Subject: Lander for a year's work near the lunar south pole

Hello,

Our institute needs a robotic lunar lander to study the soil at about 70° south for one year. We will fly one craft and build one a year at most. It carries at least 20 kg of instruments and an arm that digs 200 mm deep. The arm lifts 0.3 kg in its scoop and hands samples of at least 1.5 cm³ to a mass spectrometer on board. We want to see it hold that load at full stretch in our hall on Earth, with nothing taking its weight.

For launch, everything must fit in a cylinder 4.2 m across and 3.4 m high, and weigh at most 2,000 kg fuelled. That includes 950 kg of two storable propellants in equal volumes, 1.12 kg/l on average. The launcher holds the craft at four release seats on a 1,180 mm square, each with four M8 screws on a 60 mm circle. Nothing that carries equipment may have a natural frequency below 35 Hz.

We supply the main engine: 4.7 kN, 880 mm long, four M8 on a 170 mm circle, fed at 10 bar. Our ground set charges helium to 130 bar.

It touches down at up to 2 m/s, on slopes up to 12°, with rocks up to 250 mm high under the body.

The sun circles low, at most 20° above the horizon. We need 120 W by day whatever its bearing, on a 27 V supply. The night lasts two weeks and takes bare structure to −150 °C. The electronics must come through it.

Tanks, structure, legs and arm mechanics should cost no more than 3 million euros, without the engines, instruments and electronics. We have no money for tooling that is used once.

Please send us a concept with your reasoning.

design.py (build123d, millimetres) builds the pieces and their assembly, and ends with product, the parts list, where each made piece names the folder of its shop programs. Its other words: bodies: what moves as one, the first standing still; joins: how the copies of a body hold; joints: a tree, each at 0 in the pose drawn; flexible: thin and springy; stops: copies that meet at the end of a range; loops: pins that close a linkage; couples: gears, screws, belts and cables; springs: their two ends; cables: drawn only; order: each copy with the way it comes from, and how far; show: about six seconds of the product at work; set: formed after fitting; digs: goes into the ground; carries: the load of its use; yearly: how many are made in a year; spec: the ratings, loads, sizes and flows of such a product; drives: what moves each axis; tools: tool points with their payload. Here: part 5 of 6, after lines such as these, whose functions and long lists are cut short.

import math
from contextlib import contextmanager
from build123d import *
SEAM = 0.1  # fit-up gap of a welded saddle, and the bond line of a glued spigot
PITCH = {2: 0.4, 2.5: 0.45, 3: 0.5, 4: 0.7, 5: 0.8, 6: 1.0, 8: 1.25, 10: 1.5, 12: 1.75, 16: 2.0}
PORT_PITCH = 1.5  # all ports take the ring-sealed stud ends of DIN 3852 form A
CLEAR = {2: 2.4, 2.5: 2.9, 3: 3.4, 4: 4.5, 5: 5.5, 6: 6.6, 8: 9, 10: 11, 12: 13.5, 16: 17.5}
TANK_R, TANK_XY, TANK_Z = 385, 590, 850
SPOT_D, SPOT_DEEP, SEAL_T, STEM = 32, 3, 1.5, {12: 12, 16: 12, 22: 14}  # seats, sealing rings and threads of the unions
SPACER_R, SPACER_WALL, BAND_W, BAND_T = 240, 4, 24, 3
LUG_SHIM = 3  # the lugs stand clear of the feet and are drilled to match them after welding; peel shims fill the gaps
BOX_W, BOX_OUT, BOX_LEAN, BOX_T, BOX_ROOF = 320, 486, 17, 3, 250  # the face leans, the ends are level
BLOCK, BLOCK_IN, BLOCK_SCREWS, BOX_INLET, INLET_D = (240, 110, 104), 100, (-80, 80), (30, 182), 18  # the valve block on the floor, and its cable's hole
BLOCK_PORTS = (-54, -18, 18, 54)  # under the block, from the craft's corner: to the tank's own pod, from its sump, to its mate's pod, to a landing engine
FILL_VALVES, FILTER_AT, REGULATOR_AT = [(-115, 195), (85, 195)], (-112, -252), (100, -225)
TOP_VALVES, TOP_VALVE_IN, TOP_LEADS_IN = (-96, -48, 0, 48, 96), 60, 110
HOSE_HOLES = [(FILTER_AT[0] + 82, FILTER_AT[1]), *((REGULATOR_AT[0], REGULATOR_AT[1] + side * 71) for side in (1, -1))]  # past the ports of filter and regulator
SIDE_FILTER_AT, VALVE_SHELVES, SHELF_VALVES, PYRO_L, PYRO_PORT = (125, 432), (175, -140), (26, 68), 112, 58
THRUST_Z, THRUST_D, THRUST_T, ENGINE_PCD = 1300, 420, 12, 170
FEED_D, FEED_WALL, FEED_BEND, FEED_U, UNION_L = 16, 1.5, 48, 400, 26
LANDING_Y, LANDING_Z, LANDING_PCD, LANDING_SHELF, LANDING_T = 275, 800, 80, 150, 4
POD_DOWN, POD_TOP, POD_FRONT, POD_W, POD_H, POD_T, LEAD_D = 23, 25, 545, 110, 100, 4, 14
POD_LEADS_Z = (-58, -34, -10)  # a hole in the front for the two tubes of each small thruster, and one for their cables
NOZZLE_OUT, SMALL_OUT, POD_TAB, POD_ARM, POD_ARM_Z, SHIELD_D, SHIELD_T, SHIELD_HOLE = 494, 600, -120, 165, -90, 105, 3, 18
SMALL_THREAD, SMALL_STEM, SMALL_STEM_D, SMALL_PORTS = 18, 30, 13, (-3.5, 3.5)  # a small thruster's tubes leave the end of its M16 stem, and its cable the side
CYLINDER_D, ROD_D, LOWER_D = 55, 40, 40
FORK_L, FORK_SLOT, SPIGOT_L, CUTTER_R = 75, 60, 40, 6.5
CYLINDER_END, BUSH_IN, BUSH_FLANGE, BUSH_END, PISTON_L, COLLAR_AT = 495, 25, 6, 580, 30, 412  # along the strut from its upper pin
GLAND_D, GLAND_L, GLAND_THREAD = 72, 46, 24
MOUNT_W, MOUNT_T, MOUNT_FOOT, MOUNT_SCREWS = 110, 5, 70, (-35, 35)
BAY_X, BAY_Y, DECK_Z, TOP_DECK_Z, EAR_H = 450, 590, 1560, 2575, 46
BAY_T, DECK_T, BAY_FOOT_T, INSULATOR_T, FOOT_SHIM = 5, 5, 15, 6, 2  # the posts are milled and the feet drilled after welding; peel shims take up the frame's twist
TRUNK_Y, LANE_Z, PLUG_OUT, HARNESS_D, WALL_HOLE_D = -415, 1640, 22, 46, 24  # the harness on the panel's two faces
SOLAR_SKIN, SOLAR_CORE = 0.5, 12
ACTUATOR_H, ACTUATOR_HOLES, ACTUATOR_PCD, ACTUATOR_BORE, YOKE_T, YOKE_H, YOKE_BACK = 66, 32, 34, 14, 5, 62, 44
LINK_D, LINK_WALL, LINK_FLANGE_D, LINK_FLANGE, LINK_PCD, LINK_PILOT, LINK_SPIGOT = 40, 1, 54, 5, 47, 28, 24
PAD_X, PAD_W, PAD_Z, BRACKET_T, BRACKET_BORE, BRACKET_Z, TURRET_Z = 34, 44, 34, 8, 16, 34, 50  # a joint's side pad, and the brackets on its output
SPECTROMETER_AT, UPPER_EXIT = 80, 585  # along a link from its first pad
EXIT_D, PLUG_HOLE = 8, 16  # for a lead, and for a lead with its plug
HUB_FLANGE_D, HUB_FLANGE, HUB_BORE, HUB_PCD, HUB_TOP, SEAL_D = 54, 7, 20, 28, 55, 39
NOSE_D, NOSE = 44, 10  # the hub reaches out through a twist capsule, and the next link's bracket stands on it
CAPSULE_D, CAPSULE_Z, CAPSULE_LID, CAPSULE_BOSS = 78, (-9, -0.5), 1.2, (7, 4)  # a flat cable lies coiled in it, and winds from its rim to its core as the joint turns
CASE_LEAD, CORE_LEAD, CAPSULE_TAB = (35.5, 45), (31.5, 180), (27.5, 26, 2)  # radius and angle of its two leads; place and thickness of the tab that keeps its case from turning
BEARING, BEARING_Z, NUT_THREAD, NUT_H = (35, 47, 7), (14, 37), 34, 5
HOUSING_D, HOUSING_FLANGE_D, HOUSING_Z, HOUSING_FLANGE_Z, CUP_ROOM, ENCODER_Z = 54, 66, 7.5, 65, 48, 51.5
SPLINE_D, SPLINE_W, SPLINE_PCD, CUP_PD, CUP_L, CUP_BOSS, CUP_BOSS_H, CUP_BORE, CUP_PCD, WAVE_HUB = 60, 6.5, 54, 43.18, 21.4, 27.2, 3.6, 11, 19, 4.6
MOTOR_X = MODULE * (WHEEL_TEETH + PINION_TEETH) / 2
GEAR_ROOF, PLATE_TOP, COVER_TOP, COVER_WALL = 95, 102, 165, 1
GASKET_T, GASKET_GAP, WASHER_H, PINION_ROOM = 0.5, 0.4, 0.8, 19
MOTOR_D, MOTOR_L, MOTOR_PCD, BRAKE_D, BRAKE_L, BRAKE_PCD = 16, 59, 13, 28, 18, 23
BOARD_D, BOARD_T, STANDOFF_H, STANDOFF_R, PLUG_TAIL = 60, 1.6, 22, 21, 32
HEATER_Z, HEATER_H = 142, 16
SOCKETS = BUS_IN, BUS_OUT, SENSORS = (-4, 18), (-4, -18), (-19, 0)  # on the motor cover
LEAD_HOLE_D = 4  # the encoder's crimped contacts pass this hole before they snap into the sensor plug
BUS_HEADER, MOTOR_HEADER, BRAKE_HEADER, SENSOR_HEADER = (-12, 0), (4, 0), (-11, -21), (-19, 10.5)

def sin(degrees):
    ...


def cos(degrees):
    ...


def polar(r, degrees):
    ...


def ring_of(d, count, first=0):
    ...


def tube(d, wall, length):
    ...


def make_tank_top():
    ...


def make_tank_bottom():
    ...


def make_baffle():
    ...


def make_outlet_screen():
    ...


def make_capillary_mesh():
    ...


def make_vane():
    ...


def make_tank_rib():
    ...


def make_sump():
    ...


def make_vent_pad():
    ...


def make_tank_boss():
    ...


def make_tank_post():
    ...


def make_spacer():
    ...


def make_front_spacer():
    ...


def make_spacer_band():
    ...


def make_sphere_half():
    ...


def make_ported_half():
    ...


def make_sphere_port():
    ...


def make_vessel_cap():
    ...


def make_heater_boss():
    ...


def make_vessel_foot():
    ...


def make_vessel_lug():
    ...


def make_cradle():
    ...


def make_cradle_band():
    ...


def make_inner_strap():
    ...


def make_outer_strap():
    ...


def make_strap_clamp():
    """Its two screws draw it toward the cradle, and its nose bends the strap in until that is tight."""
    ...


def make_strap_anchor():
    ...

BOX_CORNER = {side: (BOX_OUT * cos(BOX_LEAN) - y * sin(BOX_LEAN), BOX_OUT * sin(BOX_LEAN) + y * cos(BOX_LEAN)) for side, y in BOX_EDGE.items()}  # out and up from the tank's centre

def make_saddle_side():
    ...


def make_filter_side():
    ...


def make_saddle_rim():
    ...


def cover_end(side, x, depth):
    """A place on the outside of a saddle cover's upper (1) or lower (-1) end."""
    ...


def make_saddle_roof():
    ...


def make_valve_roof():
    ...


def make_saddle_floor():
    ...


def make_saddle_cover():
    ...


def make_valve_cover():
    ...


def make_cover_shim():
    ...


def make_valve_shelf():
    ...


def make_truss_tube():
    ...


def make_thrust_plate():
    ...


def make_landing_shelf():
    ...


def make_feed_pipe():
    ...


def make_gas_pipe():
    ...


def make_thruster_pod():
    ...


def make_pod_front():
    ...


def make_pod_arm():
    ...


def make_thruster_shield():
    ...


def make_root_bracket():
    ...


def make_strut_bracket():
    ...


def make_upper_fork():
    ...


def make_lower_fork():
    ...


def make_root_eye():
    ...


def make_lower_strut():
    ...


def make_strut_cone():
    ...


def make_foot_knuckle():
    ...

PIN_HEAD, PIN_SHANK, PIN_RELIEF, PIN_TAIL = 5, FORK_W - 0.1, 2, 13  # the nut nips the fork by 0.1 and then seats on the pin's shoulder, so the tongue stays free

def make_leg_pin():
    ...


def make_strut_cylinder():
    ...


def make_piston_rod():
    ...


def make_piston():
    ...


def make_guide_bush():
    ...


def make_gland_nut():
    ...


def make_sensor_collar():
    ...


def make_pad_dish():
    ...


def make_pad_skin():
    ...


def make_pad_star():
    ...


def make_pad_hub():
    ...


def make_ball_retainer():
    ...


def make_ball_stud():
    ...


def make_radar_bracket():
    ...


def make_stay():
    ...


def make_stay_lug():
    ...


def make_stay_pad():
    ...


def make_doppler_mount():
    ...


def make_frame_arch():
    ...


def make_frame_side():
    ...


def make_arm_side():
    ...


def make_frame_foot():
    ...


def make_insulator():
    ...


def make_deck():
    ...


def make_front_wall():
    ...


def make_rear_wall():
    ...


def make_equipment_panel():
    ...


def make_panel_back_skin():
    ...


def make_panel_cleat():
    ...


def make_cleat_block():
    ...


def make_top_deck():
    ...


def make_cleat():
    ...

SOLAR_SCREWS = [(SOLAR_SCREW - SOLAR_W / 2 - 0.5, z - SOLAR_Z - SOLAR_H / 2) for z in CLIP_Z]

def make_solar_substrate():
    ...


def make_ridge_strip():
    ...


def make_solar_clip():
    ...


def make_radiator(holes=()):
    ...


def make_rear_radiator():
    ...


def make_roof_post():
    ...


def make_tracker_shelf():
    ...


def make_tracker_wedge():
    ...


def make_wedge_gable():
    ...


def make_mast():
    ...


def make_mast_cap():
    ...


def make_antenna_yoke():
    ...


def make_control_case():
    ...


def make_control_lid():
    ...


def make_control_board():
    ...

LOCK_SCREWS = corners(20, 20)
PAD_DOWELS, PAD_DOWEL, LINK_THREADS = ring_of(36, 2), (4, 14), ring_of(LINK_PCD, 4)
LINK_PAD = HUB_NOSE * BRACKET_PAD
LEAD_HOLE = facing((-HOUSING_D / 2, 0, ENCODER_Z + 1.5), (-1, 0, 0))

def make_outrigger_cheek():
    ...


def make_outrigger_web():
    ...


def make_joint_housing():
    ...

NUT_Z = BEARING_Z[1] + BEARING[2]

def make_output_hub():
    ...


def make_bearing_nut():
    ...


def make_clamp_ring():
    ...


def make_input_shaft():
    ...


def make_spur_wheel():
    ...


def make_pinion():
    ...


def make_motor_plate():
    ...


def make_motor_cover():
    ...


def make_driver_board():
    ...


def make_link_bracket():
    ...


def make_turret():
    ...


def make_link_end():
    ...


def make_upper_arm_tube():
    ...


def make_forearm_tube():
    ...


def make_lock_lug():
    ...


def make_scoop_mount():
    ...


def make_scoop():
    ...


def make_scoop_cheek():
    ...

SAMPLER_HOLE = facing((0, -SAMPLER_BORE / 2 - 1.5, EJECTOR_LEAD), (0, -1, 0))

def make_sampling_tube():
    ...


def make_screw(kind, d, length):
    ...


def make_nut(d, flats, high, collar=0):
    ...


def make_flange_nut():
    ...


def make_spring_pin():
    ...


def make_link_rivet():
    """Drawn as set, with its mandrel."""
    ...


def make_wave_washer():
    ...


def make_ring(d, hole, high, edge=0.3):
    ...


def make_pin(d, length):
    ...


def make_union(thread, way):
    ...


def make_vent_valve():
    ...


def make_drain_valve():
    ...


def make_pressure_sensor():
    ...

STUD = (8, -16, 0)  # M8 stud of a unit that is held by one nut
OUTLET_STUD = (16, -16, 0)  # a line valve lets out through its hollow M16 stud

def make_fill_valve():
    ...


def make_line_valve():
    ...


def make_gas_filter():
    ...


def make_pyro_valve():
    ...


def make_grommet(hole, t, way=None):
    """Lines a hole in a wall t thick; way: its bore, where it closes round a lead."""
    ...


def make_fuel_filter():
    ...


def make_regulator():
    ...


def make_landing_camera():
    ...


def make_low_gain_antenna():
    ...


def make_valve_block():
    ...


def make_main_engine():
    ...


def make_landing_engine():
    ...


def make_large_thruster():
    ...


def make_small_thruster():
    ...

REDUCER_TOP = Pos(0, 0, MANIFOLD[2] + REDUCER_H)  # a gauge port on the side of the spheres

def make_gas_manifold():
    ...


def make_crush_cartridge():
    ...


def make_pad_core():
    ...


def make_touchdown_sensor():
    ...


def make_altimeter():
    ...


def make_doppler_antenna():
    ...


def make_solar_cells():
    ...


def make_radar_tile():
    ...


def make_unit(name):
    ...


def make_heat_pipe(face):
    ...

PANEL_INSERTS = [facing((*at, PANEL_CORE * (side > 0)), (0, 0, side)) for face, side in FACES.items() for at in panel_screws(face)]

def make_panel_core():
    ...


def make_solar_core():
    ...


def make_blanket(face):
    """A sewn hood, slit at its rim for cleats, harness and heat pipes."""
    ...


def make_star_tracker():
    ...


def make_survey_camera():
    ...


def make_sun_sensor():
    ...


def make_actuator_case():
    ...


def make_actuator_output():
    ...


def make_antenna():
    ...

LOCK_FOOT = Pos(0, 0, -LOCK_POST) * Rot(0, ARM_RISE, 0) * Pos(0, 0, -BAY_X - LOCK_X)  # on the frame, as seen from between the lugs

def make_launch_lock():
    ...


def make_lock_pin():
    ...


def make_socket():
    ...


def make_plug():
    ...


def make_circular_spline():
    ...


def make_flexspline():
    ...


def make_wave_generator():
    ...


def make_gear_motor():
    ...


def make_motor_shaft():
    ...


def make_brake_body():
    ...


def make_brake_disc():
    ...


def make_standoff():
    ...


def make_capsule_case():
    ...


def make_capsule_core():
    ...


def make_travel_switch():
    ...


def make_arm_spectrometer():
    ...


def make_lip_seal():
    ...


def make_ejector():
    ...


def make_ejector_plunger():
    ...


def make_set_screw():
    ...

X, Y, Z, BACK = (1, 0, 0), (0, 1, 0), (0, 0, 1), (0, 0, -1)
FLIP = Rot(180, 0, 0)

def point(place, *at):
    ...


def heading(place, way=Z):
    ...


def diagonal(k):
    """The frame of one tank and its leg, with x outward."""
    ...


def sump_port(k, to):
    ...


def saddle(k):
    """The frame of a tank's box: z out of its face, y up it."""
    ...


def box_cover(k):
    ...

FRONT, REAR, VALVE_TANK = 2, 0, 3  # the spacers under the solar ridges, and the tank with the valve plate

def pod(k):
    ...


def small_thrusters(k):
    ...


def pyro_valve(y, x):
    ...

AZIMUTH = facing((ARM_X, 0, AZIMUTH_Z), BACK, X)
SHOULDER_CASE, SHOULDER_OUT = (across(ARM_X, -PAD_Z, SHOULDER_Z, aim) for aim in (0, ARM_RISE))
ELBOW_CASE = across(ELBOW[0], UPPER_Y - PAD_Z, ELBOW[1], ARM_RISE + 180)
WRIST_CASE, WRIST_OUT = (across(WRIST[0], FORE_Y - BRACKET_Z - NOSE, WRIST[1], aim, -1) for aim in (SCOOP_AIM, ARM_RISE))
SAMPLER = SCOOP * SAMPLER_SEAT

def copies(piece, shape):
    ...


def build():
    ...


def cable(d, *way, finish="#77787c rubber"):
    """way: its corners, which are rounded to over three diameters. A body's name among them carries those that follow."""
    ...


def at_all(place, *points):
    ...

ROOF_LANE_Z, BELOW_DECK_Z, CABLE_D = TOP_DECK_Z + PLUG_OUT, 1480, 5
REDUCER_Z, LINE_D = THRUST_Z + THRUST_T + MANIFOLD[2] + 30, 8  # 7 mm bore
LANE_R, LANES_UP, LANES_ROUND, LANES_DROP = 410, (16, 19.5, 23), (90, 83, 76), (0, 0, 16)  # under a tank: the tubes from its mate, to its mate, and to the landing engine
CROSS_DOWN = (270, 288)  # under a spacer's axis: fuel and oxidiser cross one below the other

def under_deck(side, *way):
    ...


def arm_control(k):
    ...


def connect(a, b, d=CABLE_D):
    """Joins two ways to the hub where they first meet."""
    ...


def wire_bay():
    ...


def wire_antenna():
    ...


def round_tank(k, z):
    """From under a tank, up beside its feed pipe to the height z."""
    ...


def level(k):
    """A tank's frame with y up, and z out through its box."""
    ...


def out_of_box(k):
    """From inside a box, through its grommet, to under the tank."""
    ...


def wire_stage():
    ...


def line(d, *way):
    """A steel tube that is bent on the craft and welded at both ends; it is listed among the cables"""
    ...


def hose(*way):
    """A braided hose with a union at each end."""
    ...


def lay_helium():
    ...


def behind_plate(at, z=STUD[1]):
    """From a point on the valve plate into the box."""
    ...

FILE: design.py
def lay_hoses():
    """Each has a bight behind the valve plate, which lifts 100 mm before its unions are undone."""
    k, face = VALVE_TANK, saddle(VALVE_TANK) * Pos(0, 0, BOX_OUT)
    gas_filter, regulator = face * Pos(*FILTER_AT, 24), face * Pos(*REGULATOR_AT, 29)
    bight = lambda x: at_all(face, (x, -40, -45), (x - 50, -40, -45), (x - 50, -170, -70))
    to_reducer = [*round_tank(k, REDUCER_Z), *at_all(diagonal(k), (90, 0, REDUCER_Z), (30, 0, REDUCER_Z))]
    hose(*behind_plate(FILL_VALVES[0]), *behind_plate(HOSE_HOLES[0], 24)[::-1], point(gas_filter, 66, 0, 0))  # the spheres are charged through the filter
    hose(*at_all(gas_filter, (-70, 0, 0), (-86, 0, 0), (-86, 0, -120)), point(level(k), -120, -290, 400), *out_of_box(k)[3:], *to_reducer)
    hose(point(regulator, 0, 55, 0), *behind_plate(HOSE_HOLES[1], 29), *bight(80), *out_of_box(k), *to_reducer)  # control gas for the main engine's valves
    hose(point(regulator, 0, -55, 0), *behind_plate(HOSE_HOLES[2], 29), *bight(125), *out_of_box(k), *round_tank(k, THRUST_Z - 170), (200, -60, THRUST_Z - 170), (150, -24, THRUST_Z - 130), (105, -24, THRUST_Z - 130))
    hose(*behind_plate(FILL_VALVES[1]), *at_all(face, (FILL_VALVES[1][0], 60, -45), (-TOP_VALVES[4], 60, -45)), *valve_outlet(4)[::-1])  # the rail is flushed and leak-tested here
    inlet, outlet = (pyro_valve(VALVE_SHELVES[1], x) * Pos(0, 0, PYRO_PORT) for x in SHELF_VALVES)
    hose(*at_all(inlet, (0, -26, 0), (0, -42, 0), (0, -42, 130)), point(level(k), -130, -320, 340), *out_of_box(k)[3:], *to_reducer)
    line(LINE_D, *at_all(outlet, (0, 26, 0), (0, 60, 0), (50, 60, 40), (50, 60, 150)))  # after landing either lower pyro valve lets the helium out through this open tube, downward


def valve_outlet(n):
    return at_all(box_cover(VALVE_TANK) * cover_end(1, TOP_VALVES[n], TOP_VALVE_IN), (0, 0, OUTLET_STUD[1]), (0, 0, -70))


def to_sump(k):
    return at_all(sump_port(k, "valves"), (0, 0, 110), (0, 0, SEAL_T + UNION_L))


def into_pod(k, side):
    """Up behind a pod to one of the two inlets of its large thruster."""
    y = 14 * side
    return at_all(pod(k), (TANK_R - 60, y, -265), (TANK_R + 40, y, -POD_H - 10), (TANK_R + 40, y, -60), (NOZZLE_OUT - math.sqrt(36**2 - y**2), y, -60))


def pipe_valve_plate(join):
    """From the sump through the filter to a rail, which each line valve taps for its own branch. join: a point on the landing engine's branch."""
    k, (along, out) = VALVE_TANK, SIDE_FILTER_AT
    side = saddle(k) * Pos(BOX_W / 2, 0, 0)
    valves = [box_cover(k) * cover_end(1, x, TOP_VALVE_IN) * Pos(0, 0, 15) for x in TOP_VALVES]
    upper = pyro_valve(VALVE_SHELVES[0], SHELF_VALVES[0]) * Pos(0, 0, PYRO_PORT)
    line(LINE_D, *at_all(side, (26, along - 100, out), (26, along - 130, out), (8, along - 190, out + 16), (8, -230, out + 16), (8, -280, 330)), below(k, -24, 40, 450), *to_sump(k))
    line(LINE_D, point(side, 26, along + 92, out), *at_all(valves[0], (-90, 0, 0), (-20.5, 0, 0)))
    for a, b in zip(valves, valves[1:]):
        line(LINE_D, point(a, 20.5, 0, 0), point(b, -20.5, 0, 0))
    line(LINE_D, *at_all(valves[-1], (20.5, 0, 0), (90, 0, 0)), *at_all(upper, (0, -56, -110), (0, -56, 0), (0, -26, 0)))
    line(LINE_D, *at_all(upper, (0, 26, 0), (0, 56, 0), (0, 56, VALVE_SHELVES[0] - VALVE_SHELVES[1])), point(saddle(k), -BOX_W / 2 - 16, -290, 345), join)  # either upper pyro valve bypasses the engine's line valves


def below(k, round_it, up, r=LANE_R):
    """A point under a tank: so far round from its box toward its mate, and so far up from its sump."""
    return point(level(k), (1, -1)[k % 2] * r * sin(up) * sin(round_it), -r * cos(up), r * sin(up) * cos(round_it))


def lane(k, n):
    """One of three ways side by side between a tank's sump and a root bracket, and on to the spacer."""
    return [below(k, 45, LANES_UP[n]), below(k, LANES_ROUND[n], 30), below(k, LANES_ROUND[n], 44, LANE_R + LANES_DROP[n])]


def lay_propellant(k):
    """A yellow and a teal tank together feed two pods and the landing engine between them. No two tubes share a lane."""
    toward, mate, low, out = (1, -1)[k % 2], k ^ 1, BOX_CORNER[-1][1], BOX_CORNER[-1][0] - BLOCK_IN
    ports = [toward * x for x in BLOCK_PORTS]
    own, supply, cross, landing = ways = [at_all(level(k), (x, low + BOX_T, out), (x, low - 36, out), (x, -295, 305)) for x in ports]
    if k == VALVE_TANK:
        pipe_valve_plate(landing[-1])
        for n, port in ((0, 0), (1, 2), (2, 3)):
            tee = point(level(k), ports[port], 100, 425)
            ways[port][:1] = [*valve_outlet(n), tee, point(level(k), ports[port], low + 70, out)]
        line(LINE_D, *valve_outlet(3), tee)  # two valves side by side feed the engine
    else:
        line(LINE_D, *supply, *to_sump(k))
    line(LINE_D, *own, *into_pod(k, toward))
    layer = at_all(level(k), *[(toward * x, -CROSS_DOWN[k % 2], z) for x, z in ((400, 40), (2 * TANK_XY - 400, 0))])
    line(LINE_D, *cross, below(k, 16, 27), *lane(k, 1), *layer, *lane(mate, 0)[::-1], below(mate, 0, 21, 402), *into_pod(mate, toward))
    engine = level(k) * Pos(toward * TANK_XY, LANDING_Z - TANK_Z - 70, LANDING_Y - TANK_XY)
    port = lambda r: (-toward * r * cos(45), 0, r * sin(45))
    line(LINE_D, *landing, below(k, 20, 30), *lane(k, 2), *at_all(engine, (-toward * 190, -190, 385), (-toward * 50, -190, 240), (-toward * 50, -90, 95), port(68), port(32)))
    for place, z in zip(small_thrusters(k), POD_LEADS_Z):
        for y in SMALL_PORTS:
            way = at_all(place, (0, 0, SHIELD_T - SMALL_STEM), (0, 0, -SMALL_STEM - 16)) + at_all(pod(k), (POD_FRONT + 24, 0, z), (NOZZLE_OUT + 36, 0, z))
            line(2, *(Vector(p) + Vector(heading(place, Y)) * y for p in way))


def wire_joint(case, body, ends):
    """The leads of one joint. Those from the sockets lie in a loop, so that the cover lifts clear of the board; those of encoder and switches end in the sensor plug."""
    low, high, outside = PLATE_TOP + STANDOFF_H, PLATE_TOP + STANDOFF_H + BOARD_T, -HOUSING_FLANGE_D / 2 - 5
    (mx, my), (bx, by), pins, tail, lead = MOTOR_HEADER, BRAKE_HEADER, COVER_TOP - 8, COVER_TOP + PLUG_TAIL, LEAD_HOLE.position.Z
    cable(2.5, body, *at_all(case, (MOTOR_X - MOTOR_D / 2, 0, high + 18), (mx, my, high + 18), (mx, my, high)))
    cable(1.4, body, *at_all(case, (*polar(BRAKE_D / 2, math.degrees(math.atan2(by, bx))), low - 12), (bx, by, low - 12), (bx, by, low)))
    cable(2.5, body, *at_all(case, (*BUS_IN, pins), (*BUS_IN, pins - 10), (*BUS_OUT, pins - 10), (*BUS_OUT, pins)))
    cable(1.2, body, *at_all(case, (*BUS_IN, pins), (*BUS_IN, pins - 6), (*polar(HOUSING_FLANGE_D / 2 - COVER_WALL - 0.4, 100), pins - 6)))
    for socket, header, loop in ((BUS_IN, BUS_HEADER, [(-24, 10), (-22, -12), (-6, -22), (8, -10)]), (SENSORS, SENSOR_HEADER, [(-12, -22), (9, -14), (9, 16), (-8, 24)])):
        cable(2, body, *at_all(case, (*socket, pins), (*socket, pins - 12), *((x, y, pins - 14 - 2 * k) for k, (x, y) in enumerate(loop)), (*header, high + 10), (*header, high)))
    to_plug = [(outside, 0, lead + 8), (outside, 0, tail + 10), (*SENSORS, tail + 10), (*SENSORS, tail)]
    cable(1.2, body, *at_all(case, (-CUP_ROOM / 2, 0, lead), (outside, 0, lead), *to_plug))
    for turn in ends:
        turn, r = (turn + 180) % 360 - 180, HOUSING_D / 2 + 2.5
        round_it = [(*polar(r, 180 + turn * k / 4), HOUSING_Z + 22 + 3 * (4 - k)) for k in (4, 3, 2, 1)]
        cable(1.2, body, *at_all(case, (*polar(r, 180 + turn), HOUSING_Z + 11), *round_it, *to_plug))


def wire_arm():
    """The bus runs from plug to plug, along the covers and inside the links. It crosses each joint in a twist capsule, so no round cable flexes."""
    d, tail, inside = 4, COVER_TOP + PLUG_TAIL, LINK_PAD.position.Z
    plug = lambda case, socket, rise=18: at_all(case, (*socket, tail), (*socket, tail + rise))
    beside = lambda case, r, angle, *heights: at_all(case, *[(*polar(r, angle), z) for z in heights])
    to_capsule = lambda case, socket: [*plug(case, socket, 26), *beside(case, *CASE_LEAD, tail + 26, CAPSULE_Z[1] + CAPSULE_BOSS[1])]
    from_capsule = lambda out, z: beside(out, *CORE_LEAD, CAPSULE_Z[0] - CAPSULE_BOSS[1], z)
    upper, fore = SHOULDER_OUT * LINK_PAD, ELBOW_CASE * LINK_PAD
    spectrometer = lambda by: at_all(fore, (0, 0, SPECTROMETER_AT + by), (LINK_D / 2 + SEAM, 0, SPECTROMETER_AT + by))
    connect(under_deck(1, *plug(AZIMUTH, BUS_IN), *beside(AZIMUTH, 64, 0, tail + 18, 20), (-TANK_XY - 150, 0, TANK_Z + SPACER_R + 12), (-BAY_X + 30, 0, TANK_Z + SPACER_R + 12), (-300, 0, BELOW_DECK_Z)), arm_control(1), d)
    for case, body in ((AZIMUTH, "lander"), (SHOULDER_CASE, "turret"), (ELBOW_CASE, "upper arm")):
        cable(d, body, *to_capsule(case, BUS_OUT))
    cable(d, "turret", *from_capsule(AZIMUTH, -NOSE - TURRET_Z + 30), point(SHOULDER_CASE, -CORE_LEAD[0], 30, tail + 18), *plug(SHOULDER_CASE, BUS_IN)[::-1])
    cable(d, "upper arm", *from_capsule(SHOULDER_OUT, inside), *at_all(upper, (0, 0, UPPER_EXIT), (0, LINK_D / 2 + 18, UPPER_EXIT)), *beside(ELBOW_CASE, CASE_LEAD[0], 0, GEAR_ROOF, tail + 18), *plug(ELBOW_CASE, BUS_IN)[::-1])
    cable(d, "forearm", *from_capsule(ELBOW_CASE, inside), *spectrometer(-3))
    cable(d, "forearm", *from_capsule(WRIST_OUT, inside), *spectrometer(3))
    cable(d, "scoop", *to_capsule(WRIST_CASE, BUS_IN))
    cable(2, "scoop", *at_all(SAMPLER * SAMPLER_HOLE, (0, 0, -1.55), (0, 0, 24)), *beside(WRIST_CASE, CASE_LEAD[0], -45, PLATE_TOP, tail + 18), *plug(WRIST_CASE, BUS_OUT)[::-1])


def lay_cables():
    wire_bay()
    wire_antenna()
    wire_stage()
    lay_helium()
    lay_hoses()
    for k in range(4):
        lay_propellant(k)
    wire_arm()


build()
lay_cables()

if __name__ == "__main__":
    assembly = Compound(children=[
        *copies("Yellow tank bottom", make_tank_bottom()),  # Yellow tank bottom
        *copies("Outlet screen", make_outlet_screen()),  # Outlet screen
        *copies("Capillary mesh", make_capillary_mesh()),  # Capillary mesh
        *copies("Vane", make_vane()),  # Vane
        *copies("Baffle", make_baffle()),  # Baffle
        *copies("Yellow tank top", make_tank_top()),  # Yellow tank top
        *copies("Tank rib", make_tank_rib()),  # Tank rib
        *copies("Sump", make_sump()),  # Sump
        *copies("Vent pad", make_vent_pad()),  # Vent pad
        *copies("Tank boss", make_tank_boss()),  # Tank boss
        *copies("Tank post", make_tank_post()),  # Tank post
        *copies("Strut bracket", make_strut_bracket()),  # Strut bracket
        *copies("Root bracket", make_root_bracket()),  # Root bracket
        *copies("Rear spacer", make_front_spacer()),  # Rear spacer
        *copies("Spacer band", make_spacer_band()),  # Spacer band
        *copies("Teal tank bottom", make_tank_bottom()),  # Teal tank bottom
        *copies("Teal tank top", make_tank_top()),  # Teal tank top
        *copies("Spacer", make_spacer()),  # Spacer
        *copies("Front spacer", make_front_spacer()),  # Front spacer
        *copies("Truss tube", make_truss_tube()),  # Truss tube
        *copies("Thrust plate", make_thrust_plate()),  # Thrust plate
        *copies("Landing shelf", make_landing_shelf()),  # Landing shelf
        *copies("Thruster pod", make_thruster_pod()),  # Thruster pod
        *copies("Pod front", make_pod_front()),  # Pod front
        *copies("Pod arm", make_pod_arm()),  # Pod arm
        *copies("Saddle side", make_saddle_side()),  # Saddle side
        *copies("Saddle rim", make_saddle_rim()),  # Saddle rim
        *copies("Saddle roof", make_saddle_roof()),  # Saddle roof
        *copies("Saddle floor", make_saddle_floor()),  # Saddle floor
        *copies("Valve shelf", make_valve_shelf()),  # Valve shelf
        *copies("Filter side", make_filter_side()),  # Filter side
        *copies("Valve roof", make_valve_roof()),  # Valve roof
        *copies("Cradle", make_cradle()),  # Cradle
        *copies("Cradle band", make_cradle_band()),  # Cradle band
        *copies("Strap anchor", make_strap_anchor()),  # Strap anchor
        *copies("Vessel lug", make_vessel_lug()),  # Vessel lug
        *copies("Radar bracket", make_radar_bracket()),  # Radar bracket
        *copies("Stay pad", make_stay_pad()),  # Stay pad
        *copies("Stay lug", make_stay_lug()),  # Stay lug
        *copies("Stay", make_stay()),  # Stay
        *copies("Screw M6x35", make_screw("ISO4762", 6, 35)),  # Screw M6x35
        *copies("Outrigger cheek", make_outrigger_cheek()),  # Outrigger cheek
        *copies("Outrigger web", make_outrigger_web()),  # Outrigger web
        *copies("Sealing ring M12", make_ring(16, 12.2, SEAL_T, 0)),  # Sealing ring M12
        *copies("Small union", make_union(12, 6)),  # Small union
        *copies("Drain valve", make_drain_valve()),  # Drain valve
        *copies("Sealing ring M22", make_ring(27, 22.2, SEAL_T, 0)),  # Sealing ring M22
        *copies("Feed union", make_union(22, 13)),  # Feed union
        *copies("Feed pipe", make_feed_pipe()),  # Feed pipe
        *copies("Main engine", make_main_engine()),  # Main engine
        *copies("Screw M8x25", make_screw("ISO4762", 8, 25)),  # Screw M8x25
        *copies("Gas manifold", make_gas_manifold()),  # Gas manifold
        *copies("Screw M6x60", make_screw("ISO4762", 6, 60)),  # Screw M6x60
        *copies("Landing engine", make_landing_engine()),  # Landing engine
        *copies("Screw M6x12", make_screw("ISO4762", 6, 12)),  # Screw M6x12
        *copies("Gas pipe", make_gas_pipe()),  # Gas pipe
        *copies("Sealing ring M16", make_ring(20, 16.2, SEAL_T, 0)),  # Sealing ring M16
        *copies("Vent valve", make_vent_valve()),  # Vent valve
        *copies("Tank sensor", make_pressure_sensor()),  # Tank sensor
        *copies("Helium sensor", make_pressure_sensor()),  # Helium sensor
        *copies("Lead grommet", make_grommet(LEAD_D, POD_T)),  # Lead grommet
        *copies("Large thruster", make_large_thruster()),  # Large thruster
        *copies("Nut M16", make_nut(16, 24, 8)),  # Nut M16
        *copies("Thruster shield", make_thruster_shield()),  # Thruster shield
        *copies("Small thruster", make_small_thruster()),  # Small thruster
        *copies("Nut M8", make_nut(8, 13, 6.8)),  # Nut M8
        *copies("Sphere half", make_sphere_half()),  # Sphere half
        *copies("Ported half", make_ported_half()),  # Ported half
        *copies("Sphere port", make_sphere_port()),  # Sphere port
        *copies("Inner strap", make_inner_strap()),  # Inner strap
        *copies("Strap clamp", make_strap_clamp()),  # Strap clamp
        *copies("Screw M5x25", make_screw("ISO4762", 5, 25)),  # Screw M5x25
        *copies("Screw M6x20", make_screw("ISO4762", 6, 20)),  # Screw M6x20
        *copies("Outer strap", make_outer_strap()),  # Outer strap
        *copies("Vessel cap", make_vessel_cap()),  # Vessel cap
        *copies("Heater boss", make_heater_boss()),  # Heater boss
        *copies("Vessel foot", make_vessel_foot()),  # Vessel foot
        *copies("Lug shim", make_ring(26, CLEAR[8], LUG_SHIM, 0)),  # Lug shim
        *copies("Screw M8x35", make_screw("ISO4762", 8, 35)),  # Screw M8x35
        *copies("Fuel filter", make_fuel_filter()),  # Fuel filter
        *copies("Pyro valve", make_pyro_valve()),  # Pyro valve
        *copies("Box grommet", make_grommet(INLET_D, BOX_T)),  # Box grommet
        *copies("Valve block", make_valve_block()),  # Valve block
        *copies("Screw M5x10 button", make_screw("ISO7380", 5, 10)),  # Screw M5x10 button
        *copies("Saddle cover", make_saddle_cover()),  # Saddle cover
        *copies("Cover shim", make_cover_shim()),  # Cover shim
        *copies("Screw M3x8 button", make_screw("ISO7380", 3, 8)),  # Screw M3x8 button
        *copies("Line valve", make_line_valve()),  # Line valve
        *copies("Valve cover", make_valve_cover()),  # Valve cover
        *copies("Small grommet", make_grommet(EXIT_D, COVER_WALL, 4.2)),  # Small grommet
        *copies("Fill valve", make_fill_valve()),  # Fill valve
        *copies("Gas filter", make_gas_filter()),  # Gas filter
        *copies("Regulator", make_regulator()),  # Regulator
        *copies("Low-gain antenna", make_low_gain_antenna()),  # Low-gain antenna
        *copies("Altimeter", make_altimeter()),  # Altimeter
        *copies("Screw M5x12", make_screw("ISO4762", 5, 12)),  # Screw M5x12
        *copies("Landing camera", make_landing_camera()),  # Landing camera
        *copies("Doppler mount", make_doppler_mount()),  # Doppler mount
        *copies("Doppler antenna", make_doppler_antenna()),  # Doppler antenna
        *copies("Radar tile", make_radar_tile()),  # Radar tile
        *copies("Foot knuckle", make_foot_knuckle()),  # Foot knuckle
        *copies("Strut cone", make_strut_cone()),  # Strut cone
        *copies("Lower strut", make_lower_strut()),  # Lower strut
        *copies("Root eye", make_root_eye()),  # Root eye
        *copies("Spring pin", make_spring_pin()),  # Spring pin
        *copies("Pad dish", make_pad_dish()),  # Pad dish
        *copies("Pad core", make_pad_core()),  # Pad core
        *copies("Pad skin", make_pad_skin()),  # Pad skin
        *copies("Pad star", make_pad_star()),  # Pad star
        *copies("Pad hub", make_pad_hub()),  # Pad hub
        *copies("Ball stud", make_ball_stud()),  # Ball stud
        *copies("Ball retainer", make_ball_retainer()),  # Ball retainer
        *copies("Screw M5x16", make_screw("ISO4762", 5, 16)),  # Screw M5x16
        *copies("Leg pin", make_leg_pin()),  # Leg pin
        *copies("Lock nut M8", make_flange_nut()),  # Lock nut M8

        *copies("Strut cylinder", make_strut_cylinder()),  # Strut cylinder
        *copies("Sensor collar", make_sensor_collar()),  # Sensor collar
        *copies("Upper fork", make_upper_fork()),  # Upper fork
        *copies("Crush cartridge", make_crush_cartridge()),  # Crush cartridge
        *copies("Piston rod", make_piston_rod()),  # Piston rod
        *copies("Piston", make_piston()),  # Piston
        *copies("Guide bush", make_guide_bush()),  # Guide bush
        *copies("Gland nut", make_gland_nut()),  # Gland nut
        *copies("Lower fork", make_lower_fork()),  # Lower fork
        *copies("Touchdown sensor", make_touchdown_sensor()),  # Touchdown sensor
        *copies("Insulator", make_insulator()),  # Insulator
        *copies("Foot shim", make_ring(40, CLEAR[10], FOOT_SHIM, 0)),  # Foot shim
        *copies("Deck", make_deck()),  # Deck
        *copies("Frame arch", make_frame_arch()),  # Frame arch
        *copies("Frame side", make_frame_side()),  # Frame side
        *copies("Arm side", make_arm_side()),  # Arm side
        *copies("Frame foot", make_frame_foot()),  # Frame foot
        *copies("Harness grommet", make_grommet(HARNESS_D, BAY_T)),  # Harness grommet
        *copies("Screw M10x40", make_screw("ISO4762", 10, 40)),  # Screw M10x40
        *copies("Panel core", make_panel_core()),  # Panel core
        *copies("Equipment panel", make_equipment_panel()),  # Equipment panel
        *copies("Panel back skin", make_panel_back_skin()),  # Panel back skin
        *copies("Panel cleat", make_panel_cleat()),  # Panel cleat
        *copies("Cleat block", make_cleat_block()),  # Cleat block
        *copies("Front wall", make_front_wall()),  # Front wall
        *copies("Wall grommet", make_grommet(WALL_HOLE_D, BAY_T)),  # Wall grommet
        *copies("Cleat", make_cleat()),  # Cleat
        *copies("Screw M5x10", make_screw("ISO4762", 5, 10)),  # Screw M5x10
        *copies("Rear wall", make_rear_wall()),  # Rear wall
        *copies("Mast", make_mast()),  # Mast
        *copies("Mast cap", make_mast_cap()),  # Mast cap
        *copies("Screw M6x16", make_screw("ISO4762", 6, 16)),  # Screw M6x16
        *copies("Lock nut M6", make_nut(6, 10, 5.2, 1.8)),  # Lock nut M6
        *copies("Ridge strip", make_ridge_strip()),  # Ridge strip
        *copies("Solar substrate", make_solar_substrate()),  # Solar substrate
        *copies("Solar core", make_solar_core()),  # Solar core
        *copies("Solar cells", make_solar_cells()),  # Solar cells
        *copies("Solar clip", make_solar_clip()),  # Solar clip
        *copies("Top deck", make_top_deck()),  # Top deck
        *copies("Inertial unit", make_unit("Inertial unit")),  # Inertial unit
        *copies("Amplifier", make_unit("Amplifier")),  # Amplifier
        *copies("Roof post", make_roof_post()),  # Roof post
        *copies("Laser mass spectrometer", make_unit("Laser mass spectrometer")),  # Laser mass spectrometer
        *copies("Neutron detector", make_unit("Neutron detector")),  # Neutron detector
        *copies("Ion analyser", make_unit("Ion analyser")),  # Ion analyser
        *copies("Dust monitor", make_unit("Dust monitor")),  # Dust monitor
        *copies("Camera electronics", make_unit("Camera electronics")),  # Camera electronics
        *copies("Science controller", make_unit("Science controller")),  # Science controller
        *copies("Laser reflector", make_unit("Laser reflector")),  # Laser reflector
        *copies("Computer", make_unit("Computer")),  # Computer
        *copies("Radio", make_unit("Radio")),  # Radio
        *copies("Radar electronics", make_unit("Radar electronics")),  # Radar electronics
        *copies("Night timer", make_unit("Night timer")),  # Night timer
        *copies("Battery", make_unit("Battery")),  # Battery
        *copies("Power regulator", make_unit("Power regulator")),  # Power regulator
        *copies("Valve driver", make_unit("Valve driver")),  # Valve driver
        *copies("Isotope generator", make_unit("Isotope generator")),  # Isotope generator
        *copies("Isotope heater", make_unit("Isotope heater")),  # Isotope heater
        *copies("Control case", make_control_case()),  # Control case
        *copies("Control board", make_control_board()),  # Control board
        *copies("Screw M3x8", make_screw("ISO4762", 3, 8)),  # Screw M3x8
        *copies("Socket", make_socket()),  # Socket
        *copies("Plug", make_plug()),  # Plug
        *copies("Control lid", make_control_lid()),  # Control lid
        *copies("Heat pipe", make_heat_pipe("back")),  # Heat pipe
        *copies("Front heat pipe", make_heat_pipe("front")),  # Front heat pipe
        *copies("Front blanket", make_blanket("front")),  # Front blanket
        *copies("Back blanket", make_blanket("back")),  # Back blanket
        *copies("Radiator", make_radiator()),  # Radiator
        *copies("Screw M6x16 button", make_screw("ISO7380", 6, 16)),  # Screw M6x16 button
        *copies("Rear radiator", make_rear_radiator()),  # Rear radiator
        *copies("Tracker shelf", make_tracker_shelf()),  # Tracker shelf
        *copies("Tracker wedge", make_tracker_wedge()),  # Tracker wedge
        *copies("Wedge gable", make_wedge_gable()),  # Wedge gable
        *copies("Survey camera", make_survey_camera()),  # Survey camera
        *copies("Sun sensor", make_sun_sensor()),  # Sun sensor
        *copies("Star tracker", make_star_tracker()),  # Star tracker
        *copies("Actuator case", make_actuator_case()),  # Actuator case
        *copies("Actuator output", make_actuator_output()),  # Actuator output
        *copies("Screw M4x10", make_screw("ISO4762", 4, 10)),  # Screw M4x10
        *copies("Antenna yoke", make_antenna_yoke()),  # Antenna yoke
        *copies("Antenna", make_antenna()),  # Antenna
        *copies("Screw M4x14", make_screw("ISO4762", 4, 14)),  # Screw M4x14
        *copies("Joint housing", make_joint_housing()),  # Joint housing
        *copies("Output bearing inner ring", make_ring(SEAL_D + 0.6, BEARING[0], BEARING[2], 0.25)),  # Output bearing inner ring
        *copies("Output bearing outer ring", make_ring(BEARING[1], SEAL_D + 0.7, BEARING[2], 0.3)),  # Output bearing outer ring
        *copies("Lip seal", make_lip_seal()),  # Lip seal
        *copies("Output hub", make_output_hub()),  # Output hub
        *copies("Magnet", make_pin(3, 2)),  # Magnet
        *copies("Dowel", make_pin(3, 10)),  # Dowel
        *copies("Bearing nut", make_bearing_nut()),  # Bearing nut
        *copies("Encoder rotor", make_ring(44, CUP_BOSS + 0.05, 1.5)),  # Encoder rotor
        *copies("Encoder stator", make_ring(CUP_ROOM - 0.05, 30, 2.5)),  # Encoder stator
        *copies("Tail bearing inner ring", make_ring(5.6, 4, 4, 0.25)),  # Tail bearing inner ring
        *copies("Tail bearing outer ring", make_ring(9, 5.7, 4, 0.3)),  # Tail bearing outer ring
        *copies("Flexspline", make_flexspline()),  # Flexspline
        *copies("Clamp ring", make_clamp_ring()),  # Clamp ring
        *copies("Circular spline", make_circular_spline()),  # Circular spline
        *copies("Input shaft", make_input_shaft()),  # Input shaft
        *copies("Spur wheel", make_spur_wheel()),  # Spur wheel
        *copies("Wave generator", make_wave_generator()),  # Wave generator
        *copies("Set screw", make_set_screw()),  # Set screw
        *copies("Input bearing inner ring", make_ring(8.2, 6, 5, 0.25)),  # Input bearing inner ring
        *copies("Input bearing outer ring", make_ring(13, 8.3, 5, 0.3)),  # Input bearing outer ring
        *copies("Wave washer", make_wave_washer()),  # Wave washer
        *copies("Joint gasket", make_ring(HOUSING_FLANGE_D, SPLINE_D + 0.1, GASKET_T, 0)),  # Joint gasket
        *copies("Motor plate", make_motor_plate()),  # Motor plate
        *copies("Gear motor", make_gear_motor()),  # Gear motor
        *copies("Motor shaft", make_motor_shaft()),  # Motor shaft
        *copies("Screw M2x10", make_screw("ISO4762", 2, 10)),  # Screw M2x10
        *copies("Pinion", make_pinion()),  # Pinion
        *copies("Screw M3x30", make_screw("ISO4762", 3, 30)),  # Screw M3x30
        *copies("Brake body", make_brake_body()),  # Brake body
        *copies("Brake disc", make_brake_disc()),  # Brake disc
        *copies("Screw M2x22", make_screw("ISO4762", 2, 22)),  # Screw M2x22
        *copies("Standoff", make_standoff()),  # Standoff
        *copies("Driver board", make_driver_board()),  # Driver board
        *copies("Screw M2.5x6", make_screw("ISO4762", 2.5, 6)),  # Screw M2.5x6
        *copies("Motor cover", make_motor_cover()),  # Motor cover
        *copies("Joint heater", tube(HOUSING_FLANGE_D - 2 * COVER_WALL - 0.1, 0.3, HEATER_H)),  # Joint heater
        *copies("Screw M2.5x5 button", make_screw("ISO7380", 2.5, 5)),  # Screw M2.5x5 button
        *copies("Encoder grommet", make_grommet(LEAD_HOLE_D, 2, 1.3)),  # Encoder grommet
        *copies("Travel switch", make_travel_switch()),  # Travel switch
        *copies("Capsule case", make_capsule_case()),  # Capsule case
        *copies("Capsule core", make_capsule_core()),  # Capsule core
        *copies("Pad dowel", make_pin(*PAD_DOWEL)),  # Pad dowel
        *copies("Turret", make_turret()),  # Turret
        *copies("Screw M4x16", make_screw("ISO4762", 4, 16)),  # Screw M4x16
        *copies("Link bracket", make_link_bracket()),  # Link bracket
        *copies("Screw M3x14", make_screw("ISO4762", 3, 14)),  # Screw M3x14
        *copies("Upper arm tube", make_upper_arm_tube()),  # Upper arm tube
        *copies("Lock lug", make_lock_lug()),  # Lock lug
        *copies("Link grommet", make_grommet(PLUG_HOLE, 3, 4.2)),  # Link grommet
        *copies("Link end", make_link_end()),  # Link end
        *copies("Link rivet", make_link_rivet()),  # Link rivet
        *copies("Screw M3x12", make_screw("ISO4762", 3, 12)),  # Screw M3x12
        *copies("Forearm tube", make_forearm_tube()),  # Forearm tube
        *copies("Arm spectrometer", make_arm_spectrometer()),  # Arm spectrometer
        *copies("Scoop mount", make_scoop_mount()),  # Scoop mount
        *copies("Scoop", make_scoop()),  # Scoop
        *copies("Scoop cheek", make_scoop_cheek()),  # Scoop cheek
        *copies("Sampling tube", make_sampling_tube()),  # Sampling tube
        *copies("Ejector", make_ejector()),  # Ejector
        *copies("Ejector plunger", make_ejector_plunger()),  # Ejector plunger
        *copies("Launch lock", make_launch_lock()),  # Launch lock
        *copies("Lock pin", make_lock_pin()),  # Lock pin
    ])

# ---------------------------------------------------------------- the product
ALU_SHEET, ALU, ALU_HARD, TITANIUM, STAINLESS, STEEL = "aluminium 5052-H32", "aluminium 6061-T6", "aluminium 7075-T6", "titanium grade 2", "stainless steel 304", "alloy steel 42CrMo4"
YELLOW, TEAL, CELL_BLUE, BLACK = "#e9cb55 paint", "#0f6f8c paint", "#22b4f5 plastic", "black paint"
LIGHT_GREY, GREY, MID_GREY, DARK_GREY = "#cfd0d2 paint", "#9d9ea1 paint", "#626266 paint", "#414247 paint"
BARE, SATIN, POLISHED, GREY_ANODISED, DARK_ANODISED = "aluminium", "titanium", "stainless steel", "#6b6c70 anodised aluminium", "#3c3d42 anodised aluminium"


def made(folder, material, finish, **words):
    return {"folder": folder, "material": material, "finish": finish, **words}


def bought(what, material, finish, grams, threads=None):
    return {"bought": what, "material": material, "finish": finish, "grams": grams, **({"threads": threads} if threads else {})}


def male(d, low, high, pitch=None):
    return {"male": True, "d": d, "pitch": pitch or PITCH[d], "from": [0, 0, low], "to": [0, 0, high]}


def female(d, place, depth, pitch=None):
    return {"male": False, "d": d, "pitch": pitch or PITCH[d], "from": point(place), "to": point(place, 0, 0, -depth)}


STUD_THREAD, PORT_THREAD = [male(*STUD)], [male(12, -STEM[12], 0, PORT_PITCH)]
PIN_PULLER = "paraffin linear actuator (pin puller) on a post, 8 mm pin, latched at both ends of 18 mm, 150 N, 27 V 10 W"
CAPSULE = "twist capsule (clock spring) 78 x 44 x 8.5, shielded polyimide flat cable, 10 ways of 4 A, 330 degrees, with flying leads"
EJECTOR = "sealed paraffin linear actuator 12.4 x 47 with return spring and wiper head, 16 mm stroke, 50 N, 24 V 0.15 A"
LEGS = [f"leg {k + 1} stroke" for k in range(4)]

product = {
    "name": "Luna 25 lunar lander",
    "yearly": 1,
    "pieces": {
        "Yellow tank bottom": made("tank_bottom", ALU_SHEET, YELLOW),
        "Outlet screen": made("outlet_screen", ALU_SHEET, BARE),
        "Capillary mesh": bought("Dutch twill wire cloth 200 x 1400, disc, bubble point 5 kPa", "aluminium 5052-H32", BARE, 35),
        "Vane": made("vane", ALU_SHEET, BARE),
        "Baffle": made("baffle", ALU_SHEET, BARE),
        "Yellow tank top": made("tank_top", ALU_SHEET, YELLOW),
        "Tank rib": made("tank_rib", ALU_SHEET, BARE),
        "Sump": made("sump", ALU, BARE),
        "Vent pad": made("vent_pad", ALU, BARE),
        "Tank boss": made("tank_boss", ALU, BARE),
        "Tank post": made("tank_post", ALU, BARE),
        "Strut bracket": made("strut_bracket", ALU, DARK_GREY),
        "Root bracket": made("root_bracket", ALU, GREY),
        "Spacer": made("spacer", ALU_SHEET, GREY),
        "Spacer band": made("spacer_band", ALU_SHEET, GREY),
        "Teal tank bottom": made("tank_bottom", ALU_SHEET, TEAL),
        "Teal tank top": made("tank_top", ALU_SHEET, TEAL),
        "Front spacer": made("front_spacer", ALU_SHEET, GREY),
        "Rear spacer": made("front_spacer", ALU_SHEET, GREY),
        "Truss tube": made("truss_tube", ALU, BARE),
        "Thrust plate": made("thrust_plate", ALU_SHEET, BARE),
        "Landing shelf": made("landing_shelf", ALU_SHEET, BARE),
        "Thruster pod": made("thruster_pod", ALU_SHEET, DARK_GREY),
        "Pod front": made("pod_front", ALU_SHEET, DARK_GREY),
        "Pod arm": made("pod_arm", ALU_SHEET, DARK_GREY),
        "Saddle side": made("saddle_side", ALU_SHEET, MID_GREY),
        "Saddle rim": made("saddle_rim", ALU_SHEET, BARE),
        "Valve shelf": made("valve_shelf", ALU_SHEET, BARE),
        "Filter side": made("filter_side", ALU_SHEET, MID_GREY),
        "Saddle roof": made("saddle_roof", ALU_SHEET, GREY),
        "Valve roof": made("valve_roof", ALU_SHEET, LIGHT_GREY),
        "Saddle floor": made("saddle_floor", ALU_SHEET, GREY),
        "Cradle": made("cradle", ALU_SHEET, GREY),
        "Cradle band": made("cradle_band", ALU_SHEET, BARE),
        "Strap anchor": made("strap_anchor", ALU, BARE),
        "Vessel lug": made("vessel_lug", ALU_SHEET, BARE),
        "Radar bracket": made("radar_bracket", ALU_SHEET, MID_GREY),
        "Stay pad": made("stay_pad", ALU_SHEET, BARE),
        "Stay lug": made("stay_lug", ALU_SHEET, BARE),
        "Stay": made("stay", ALU, BARE),
        "Outrigger cheek": made("outrigger_cheek", ALU_SHEET, DARK_GREY),
        "Outrigger web": made("outrigger_web", ALU_SHEET, DARK_GREY),
        "Sealing ring M12": bought("flat sealing ring DIN 7603 12 x 16 x 1.5, aluminium, for M12", "aluminium 1050-H14", BARE, 0.3),
        "Small union": bought("weld union M12 x 1.5 to 8 mm tube", STAINLESS, POLISHED, 22, PORT_THREAD),
        "Drain valve": bought("fill and drain valve M12 x 1.5 with sealing cap", STAINLESS, POLISHED, 60, PORT_THREAD),
        "Sealing ring M16": bought("flat sealing ring DIN 7603 16 x 20 x 1.5, aluminium, for M16", "aluminium 1050-H14", BARE, 0.4),
        "Sealing ring M22": bought("flat sealing ring DIN 7603 22 x 27 x 1.5, aluminium, for M22", "aluminium 1050-H14", BARE, 0.8),
        "Feed union": bought("weld union M22 x 1.5 to 16 mm tube", STAINLESS, POLISHED, 75, [male(22, -STEM[22], 0, PORT_PITCH)]),
        "Feed pipe": made("feed_pipe", STAINLESS, POLISHED),
        "Main engine": bought("pump-fed main engine 4.7 kN with its valves, 27 V", STAINLESS, "#34353a metal", 48000, [female(8, Pos(*at), 14) for at in ring_of(ENGINE_PCD, 4)]),
        "Gas manifold": bought("helium reducer with start valve, a relief valve of 145 bar on its inlet and a check valve for each tank, 130 to 10 bar, 27 V", STAINLESS, POLISHED, 4200, [female(12, REDUCER_TOP, STEM[12], PORT_PITCH)]),
        "Landing engine": bought("landing engine 0.6 kN with its valves, 27 V", STAINLESS, "#34353a metal", 5500, [female(6, Pos(*at), 10) for at in ring_of(LANDING_PCD, 4, 45)]),
        "Gas pipe": made("gas_pipe", STAINLESS, POLISHED),
        "Vent valve": bought("fill, vent and relief valve M16 x 1.5, opens at 12 bar", STAINLESS, POLISHED, 140, [male(16, -STEM[16], 0, PORT_PITCH)]),
        "Tank sensor": bought("pressure and temperature transducer M12 x 1.5, 0 to 16 bar", STAINLESS, POLISHED, 35, PORT_THREAD),
        "Helium sensor": bought("pressure and temperature transducer M12 x 1.5, 0 to 200 bar", STAINLESS, POLISHED, 35, PORT_THREAD),
        "Lead grommet": bought("flanged cable grommet for a 14 mm hole", "silicone", "#77787c rubber", 0.4),
        "Large thruster": bought("attitude thruster 50 N, 27 V", STAINLESS, DARK_GREY, 1500, [male(16, 0, 16)]),
        "Nut M16": {"bought": "ISO4035 M16"},
        "Thruster shield": made("thruster_shield", ALU_SHEET, MID_GREY),
        "Small thruster": bought("attitude thruster 6 N with two 2 mm tube stubs, 27 V", STAINLESS, SATIN, 150, [male(16, -SMALL_THREAD, 0)]),
        "Nut M8": {"bought": "ISO4032 M8"},
        "Sphere half": made("sphere_half", TITANIUM, SATIN),
        "Ported half": made("ported_half", TITANIUM, SATIN),
        "Sphere port": made("sphere_port", TITANIUM, SATIN),
        "Inner strap": made("inner_strap", STAINLESS, POLISHED, flexible=True),
        "Outer strap": made("outer_strap", STAINLESS, POLISHED, flexible=True),
        "Strap clamp": made("strap_clamp", ALU_HARD, BARE),
        "Vessel cap": made("vessel_cap", TITANIUM, SATIN),
        "Heater boss": made("heater_boss", TITANIUM, SATIN),
        "Vessel foot": made("vessel_foot", TITANIUM, SATIN),
        "Lug shim": bought("laminated peel shim 26 x 9 x 3, leaves of 0.05", STAINLESS, POLISHED, 11),
        "Fuel filter": bought("propellant filter 20 micron", STAINLESS, SATIN, 700, STUD_THREAD),
        "Pyro valve": bought("pyrotechnic isolation valve, 27 V", STAINLESS, POLISHED, 380, STUD_THREAD),
        "Saddle cover": made("saddle_cover", ALU_SHEET, GREY),
        "Cover shim": bought("laminated peel shim strip 16 x 0.8, leaves of 0.05, cut to length and punched", "aluminium 1050-H14", BARE, 16),
        "Valve block": bought("block of four propellant valves with inlet filter and heater, 27 V", STAINLESS, SATIN, 7000, [female(5, Pos(x, 0), 12) for x in BLOCK_SCREWS]),
        "Box grommet": bought("flanged cable grommet for a 18 mm hole", "silicone", "#77787c rubber", 0.6),
        "Valve cover": made("valve_cover", ALU_SHEET, LIGHT_GREY),
        "Fill valve": bought("fill and drain valve with cap", STAINLESS, POLISHED, 180, STUD_THREAD),
        "Gas filter": bought("helium filter 10 micron", STAINLESS, "#8a6f55 paint", 500, STUD_THREAD),
        "Regulator": bought("helium pressure regulator", STAINLESS, POLISHED, 1000, STUD_THREAD),
        "Line valve": bought("latching line valve with a through rail, 27 V", STAINLESS, SATIN, 260, [male(*OUTLET_STUD)]),
        "Altimeter": bought("radar altimeter with horn, 27 V 15 W", ALU, GREY, 3000),
        "Low-gain antenna": bought("X-band helix antenna, hemispherical beam", ALU, "white paint", 150, STUD_THREAD),
        "Landing camera": bought("descent camera with a right-angle mirror head, 27 V 3 W", ALU, MID_GREY, 600, STUD_THREAD),
        "Doppler mount": made("doppler_mount", ALU_SHEET, MID_GREY),
        "Doppler antenna": bought("Doppler radar head with two horns, 27 V 10 W", ALU, MID_GREY, 2000, [female(5, Pos(x, 0) * FLIP, 12) for x in MOUNT_SCREWS]),
        "Radar tile": bought("glass mirror tiles, sheet of 5 x 5", "glass", CELL_BLUE, 35),
        "Foot knuckle": made("foot_knuckle", ALU_HARD, DARK_ANODISED),
        "Strut cone": made("strut_cone", ALU_HARD, DARK_ANODISED),
        "Lower strut": made("lower_strut", ALU_HARD, BARE),
        "Root eye": made("root_eye", ALU_HARD, DARK_ANODISED),
        "Spring pin": bought("slotted spring pin ISO 8752 6 x 40, heavy duty, 26.04 kN", "spring steel", "oiled spring steel", 5.3),
        "Pad dish": made("pad_dish", ALU_SHEET, DARK_GREY),
        "Pad hub": made("pad_hub", ALU_HARD, DARK_ANODISED),
        "Pad core": bought("aluminium honeycomb core, carved to the pad", "aluminium honeycomb", BARE, 450),
        "Pad skin": made("pad_skin", ALU_SHEET, DARK_GREY),
        "Pad star": made("pad_star", ALU_SHEET, DARK_GREY),
        "Ball stud": made("ball_stud", STEEL, "steel"),
        "Ball retainer": made("ball_retainer", ALU_HARD, DARK_ANODISED),
        "Leg pin": made("leg_pin", STEEL, "steel", threads=[male(8, -PIN_SHANK - PIN_TAIL, -PIN_SHANK - PIN_RELIEF)]),
        "Lock nut M8": bought("all-metal prevailing torque flange nut ISO 7044 M8", "steel", "zinc steel", 8, [female(8, Pos(0, 0, 9.4), 9.4)]),
        "Strut cylinder": made("strut_cylinder", ALU_HARD, BARE, threads=[male(CYLINDER_D, CYLINDER_END - FORK_L - GLAND_THREAD, CYLINDER_END - FORK_L, 1.5)]),
        "Sensor collar": made("sensor_collar", ALU_SHEET, BARE),
        "Upper fork": made("upper_fork", ALU_HARD, DARK_ANODISED),
        "Crush cartridge": bought("pre-crushed aluminium honeycomb cartridge 45 mm, 16 kN", "aluminium honeycomb", BARE, 100),
        "Piston rod": made("piston_rod", ALU_HARD, BARE),
        "Piston": made("piston", ALU_HARD, DARK_ANODISED),
        "Guide bush": made("guide_bush", "acetal (POM)", "black plastic"),
        "Gland nut": made("gland_nut", ALU_HARD, BARE, threads=[female(CYLINDER_D, Pos(0, 0, 2), GLAND_THREAD - 4, 1.5)]),
        "Lower fork": made("lower_fork", ALU_HARD, DARK_ANODISED),
        "Touchdown sensor": bought("touchdown shock sensor M8", STAINLESS, POLISHED, 25, [male(8, -15, 0)]),
        "Insulator": made("insulator", "phenolic laminate", "#8a8578 plastic"),
        "Foot shim": bought("laminated peel shim 40 x 11 x 2, leaves of 0.05", STAINLESS, POLISHED, 18),
        "Deck": made("deck", ALU_SHEET, MID_GREY),
        "Frame arch": made("frame_arch", ALU_SHEET, GREY),
        "Frame side": made("frame_side", ALU_SHEET, MID_GREY),
        "Arm side": made("arm_side", ALU_SHEET, MID_GREY),
        "Frame foot": made("frame_foot", ALU_SHEET, GREY),
        "Harness grommet": bought("flanged cable grommet for a 46 mm hole", "silicone", "#77787c rubber", 3),
        "Launch lock": bought(PIN_PULLER, TITANIUM, SATIN, 550, [female(6, LOCK_FOOT * Pos(x, y), 10) for x, y in LOCK_SCREWS]),
        "Lock pin": bought(PIN_PULLER, STAINLESS, POLISHED, 17),
        "Lock lug": made("lock_lug", TITANIUM, SATIN),
        "Equipment panel": made("equipment_panel", ALU, "#c9a94f paint"),
        "Panel back skin": made("panel_back_skin", ALU, "#c9a94f paint"),
        "Panel core": bought("aluminium honeycomb core 50 mm with potted M5 inserts, edges closed with aluminised tape", "aluminium honeycomb", BARE, 5200, [female(5, place, 12) for place in PANEL_INSERTS]),
        "Panel cleat": made("panel_cleat", "phenolic laminate", "#8a8578 plastic"),
        "Cleat block": made("cleat_block", ALU, BARE),
        "Front blanket": bought("multilayer insulation, 20 layers of aluminised polyimide, sewn as a hood", "fabric", "#c9a23c plastic", 1000),
        "Back blanket": bought("multilayer insulation, 20 layers of aluminised polyimide, sewn as a hood for the heat pipes' side", "fabric", "#c9a23c plastic", 950),
        "Control case": made("control_case", ALU, BARE),
        "Control board": made("control_board", "FR4", "green"),
        "Socket": bought("keyed panel socket M12 x 1, 10 pins, 4 A", ALU, BARE, 6, [male(12, -8, 0, 1)]),
        "Plug": bought("keyed push-pull cable plug, 10 pins, 4 A", ALU, DARK_ANODISED, 8),
        "Control lid": made("control_lid", ALU_SHEET, BARE),
        "Cleat": made("cleat", ALU, BLACK),
        "Front wall": made("front_wall", ALU_SHEET, LIGHT_GREY),
        "Wall grommet": bought("flanged cable grommet for a 24 mm hole", "silicone", "#77787c rubber", 1),
        "Rear wall": made("rear_wall", ALU_SHEET, LIGHT_GREY),
        "Ridge strip": made("ridge_strip", ALU_SHEET, BLACK),
        "Solar substrate": made("solar_substrate", ALU, "#101a45 paint"),
        "Solar core": bought("aluminium honeycomb core 12 mm with potted M5 inserts and cable bush", "aluminium honeycomb", BARE, 700, [female(5, Pos(*at, SOLAR_CORE), SOLAR_CORE) for at in SOLAR_SCREWS]),
        "Small grommet": bought("flanged cable grommet for an 8 mm hole", "silicone", "#77787c rubber", 0.2),
        "Solar cells": bought("solar cell blanket, 22 strings of 21 cells, 36 V 150 W", "glass", CELL_BLUE, 1400),
        "Solar clip": made("solar_clip", ALU_SHEET, BLACK),
        "Top deck": made("top_deck", ALU_SHEET, MID_GREY),
        "Roof post": made("roof_post", "phenolic laminate", "#8a8578 plastic"),
        "Heat pipe": bought("variable-conductance ammonia heat pipe 14 x 14 x 2000 with gas reservoir, 150 W, shut under 0 C, bent", ALU, BARE, 900),
        "Front heat pipe": bought("variable-conductance ammonia heat pipe 14 x 14 x 1720 with gas reservoir, 150 W, shut under 0 C, bent", ALU, BARE, 800),
        "Radiator": made("radiator", ALU_SHEET, "#e2ddd0 paint"),
        "Rear radiator": made("rear_radiator", ALU_SHEET, "#e2ddd0 paint"),
        "Tracker shelf": made("tracker_shelf", ALU_SHEET, MID_GREY),
        "Tracker wedge": made("tracker_wedge", ALU_SHEET, MID_GREY),
        "Wedge gable": made("wedge_gable", ALU_SHEET, MID_GREY),
        "Star tracker": bought("star tracker with hood, 27 V 8 W", ALU, MID_GREY, 3500),
        "Survey camera": bought("panorama camera, 27 V 3 W", ALU, "#26272b paint", 900, STUD_THREAD),
        "Sun sensor": bought("sun sensor, 27 V 1 W", ALU, "white paint", 200, STUD_THREAD),
        "Mast": made("mast", ALU, BARE),
        "Mast cap": made("mast_cap", ALU_SHEET, GREY),
        "Lock nut M6": {"bought": "ISO7040 M6"},
        "Actuator case": bought("hollow-shaft rotary actuator with brake and resolver, 27 V, 12 N m", TITANIUM, GREY, 700),
        "Actuator output": bought("hollow-shaft rotary actuator with brake and resolver, 27 V, 12 N m", TITANIUM, SATIN, 150, [female(4, Pos(*at, ACTUATOR_H), 7.5) for at in ring_of(ACTUATOR_PCD, 4, 45)]),
        "Antenna yoke": made("antenna_yoke", ALU_SHEET, GREY),
        "Antenna": bought("X-band directional rod antenna", ALU, "white paint", 800),
        "Joint housing": made("joint_housing", TITANIUM, SATIN),  # it shrinks with its bearings at night
        "Output bearing inner ring": bought("angular contact ball bearing 71807, 35 x 47 x 7, 25 degrees", "bearing steel 100Cr6", "steel", 11),
        "Output bearing outer ring": bought("angular contact ball bearing 71807, 35 x 47 x 7, 25 degrees", "bearing steel 100Cr6", "steel", 18),
        "Lip seal": bought("spring-loaded PTFE lip seal 39 x 47 x 4", "PTFE", "white plastic", 4),
        "Output hub": made("output_hub", ALU_HARD, BARE, threads=[male(NUT_THREAD, NUT_Z, NUT_Z + NUT_H, 1)]),
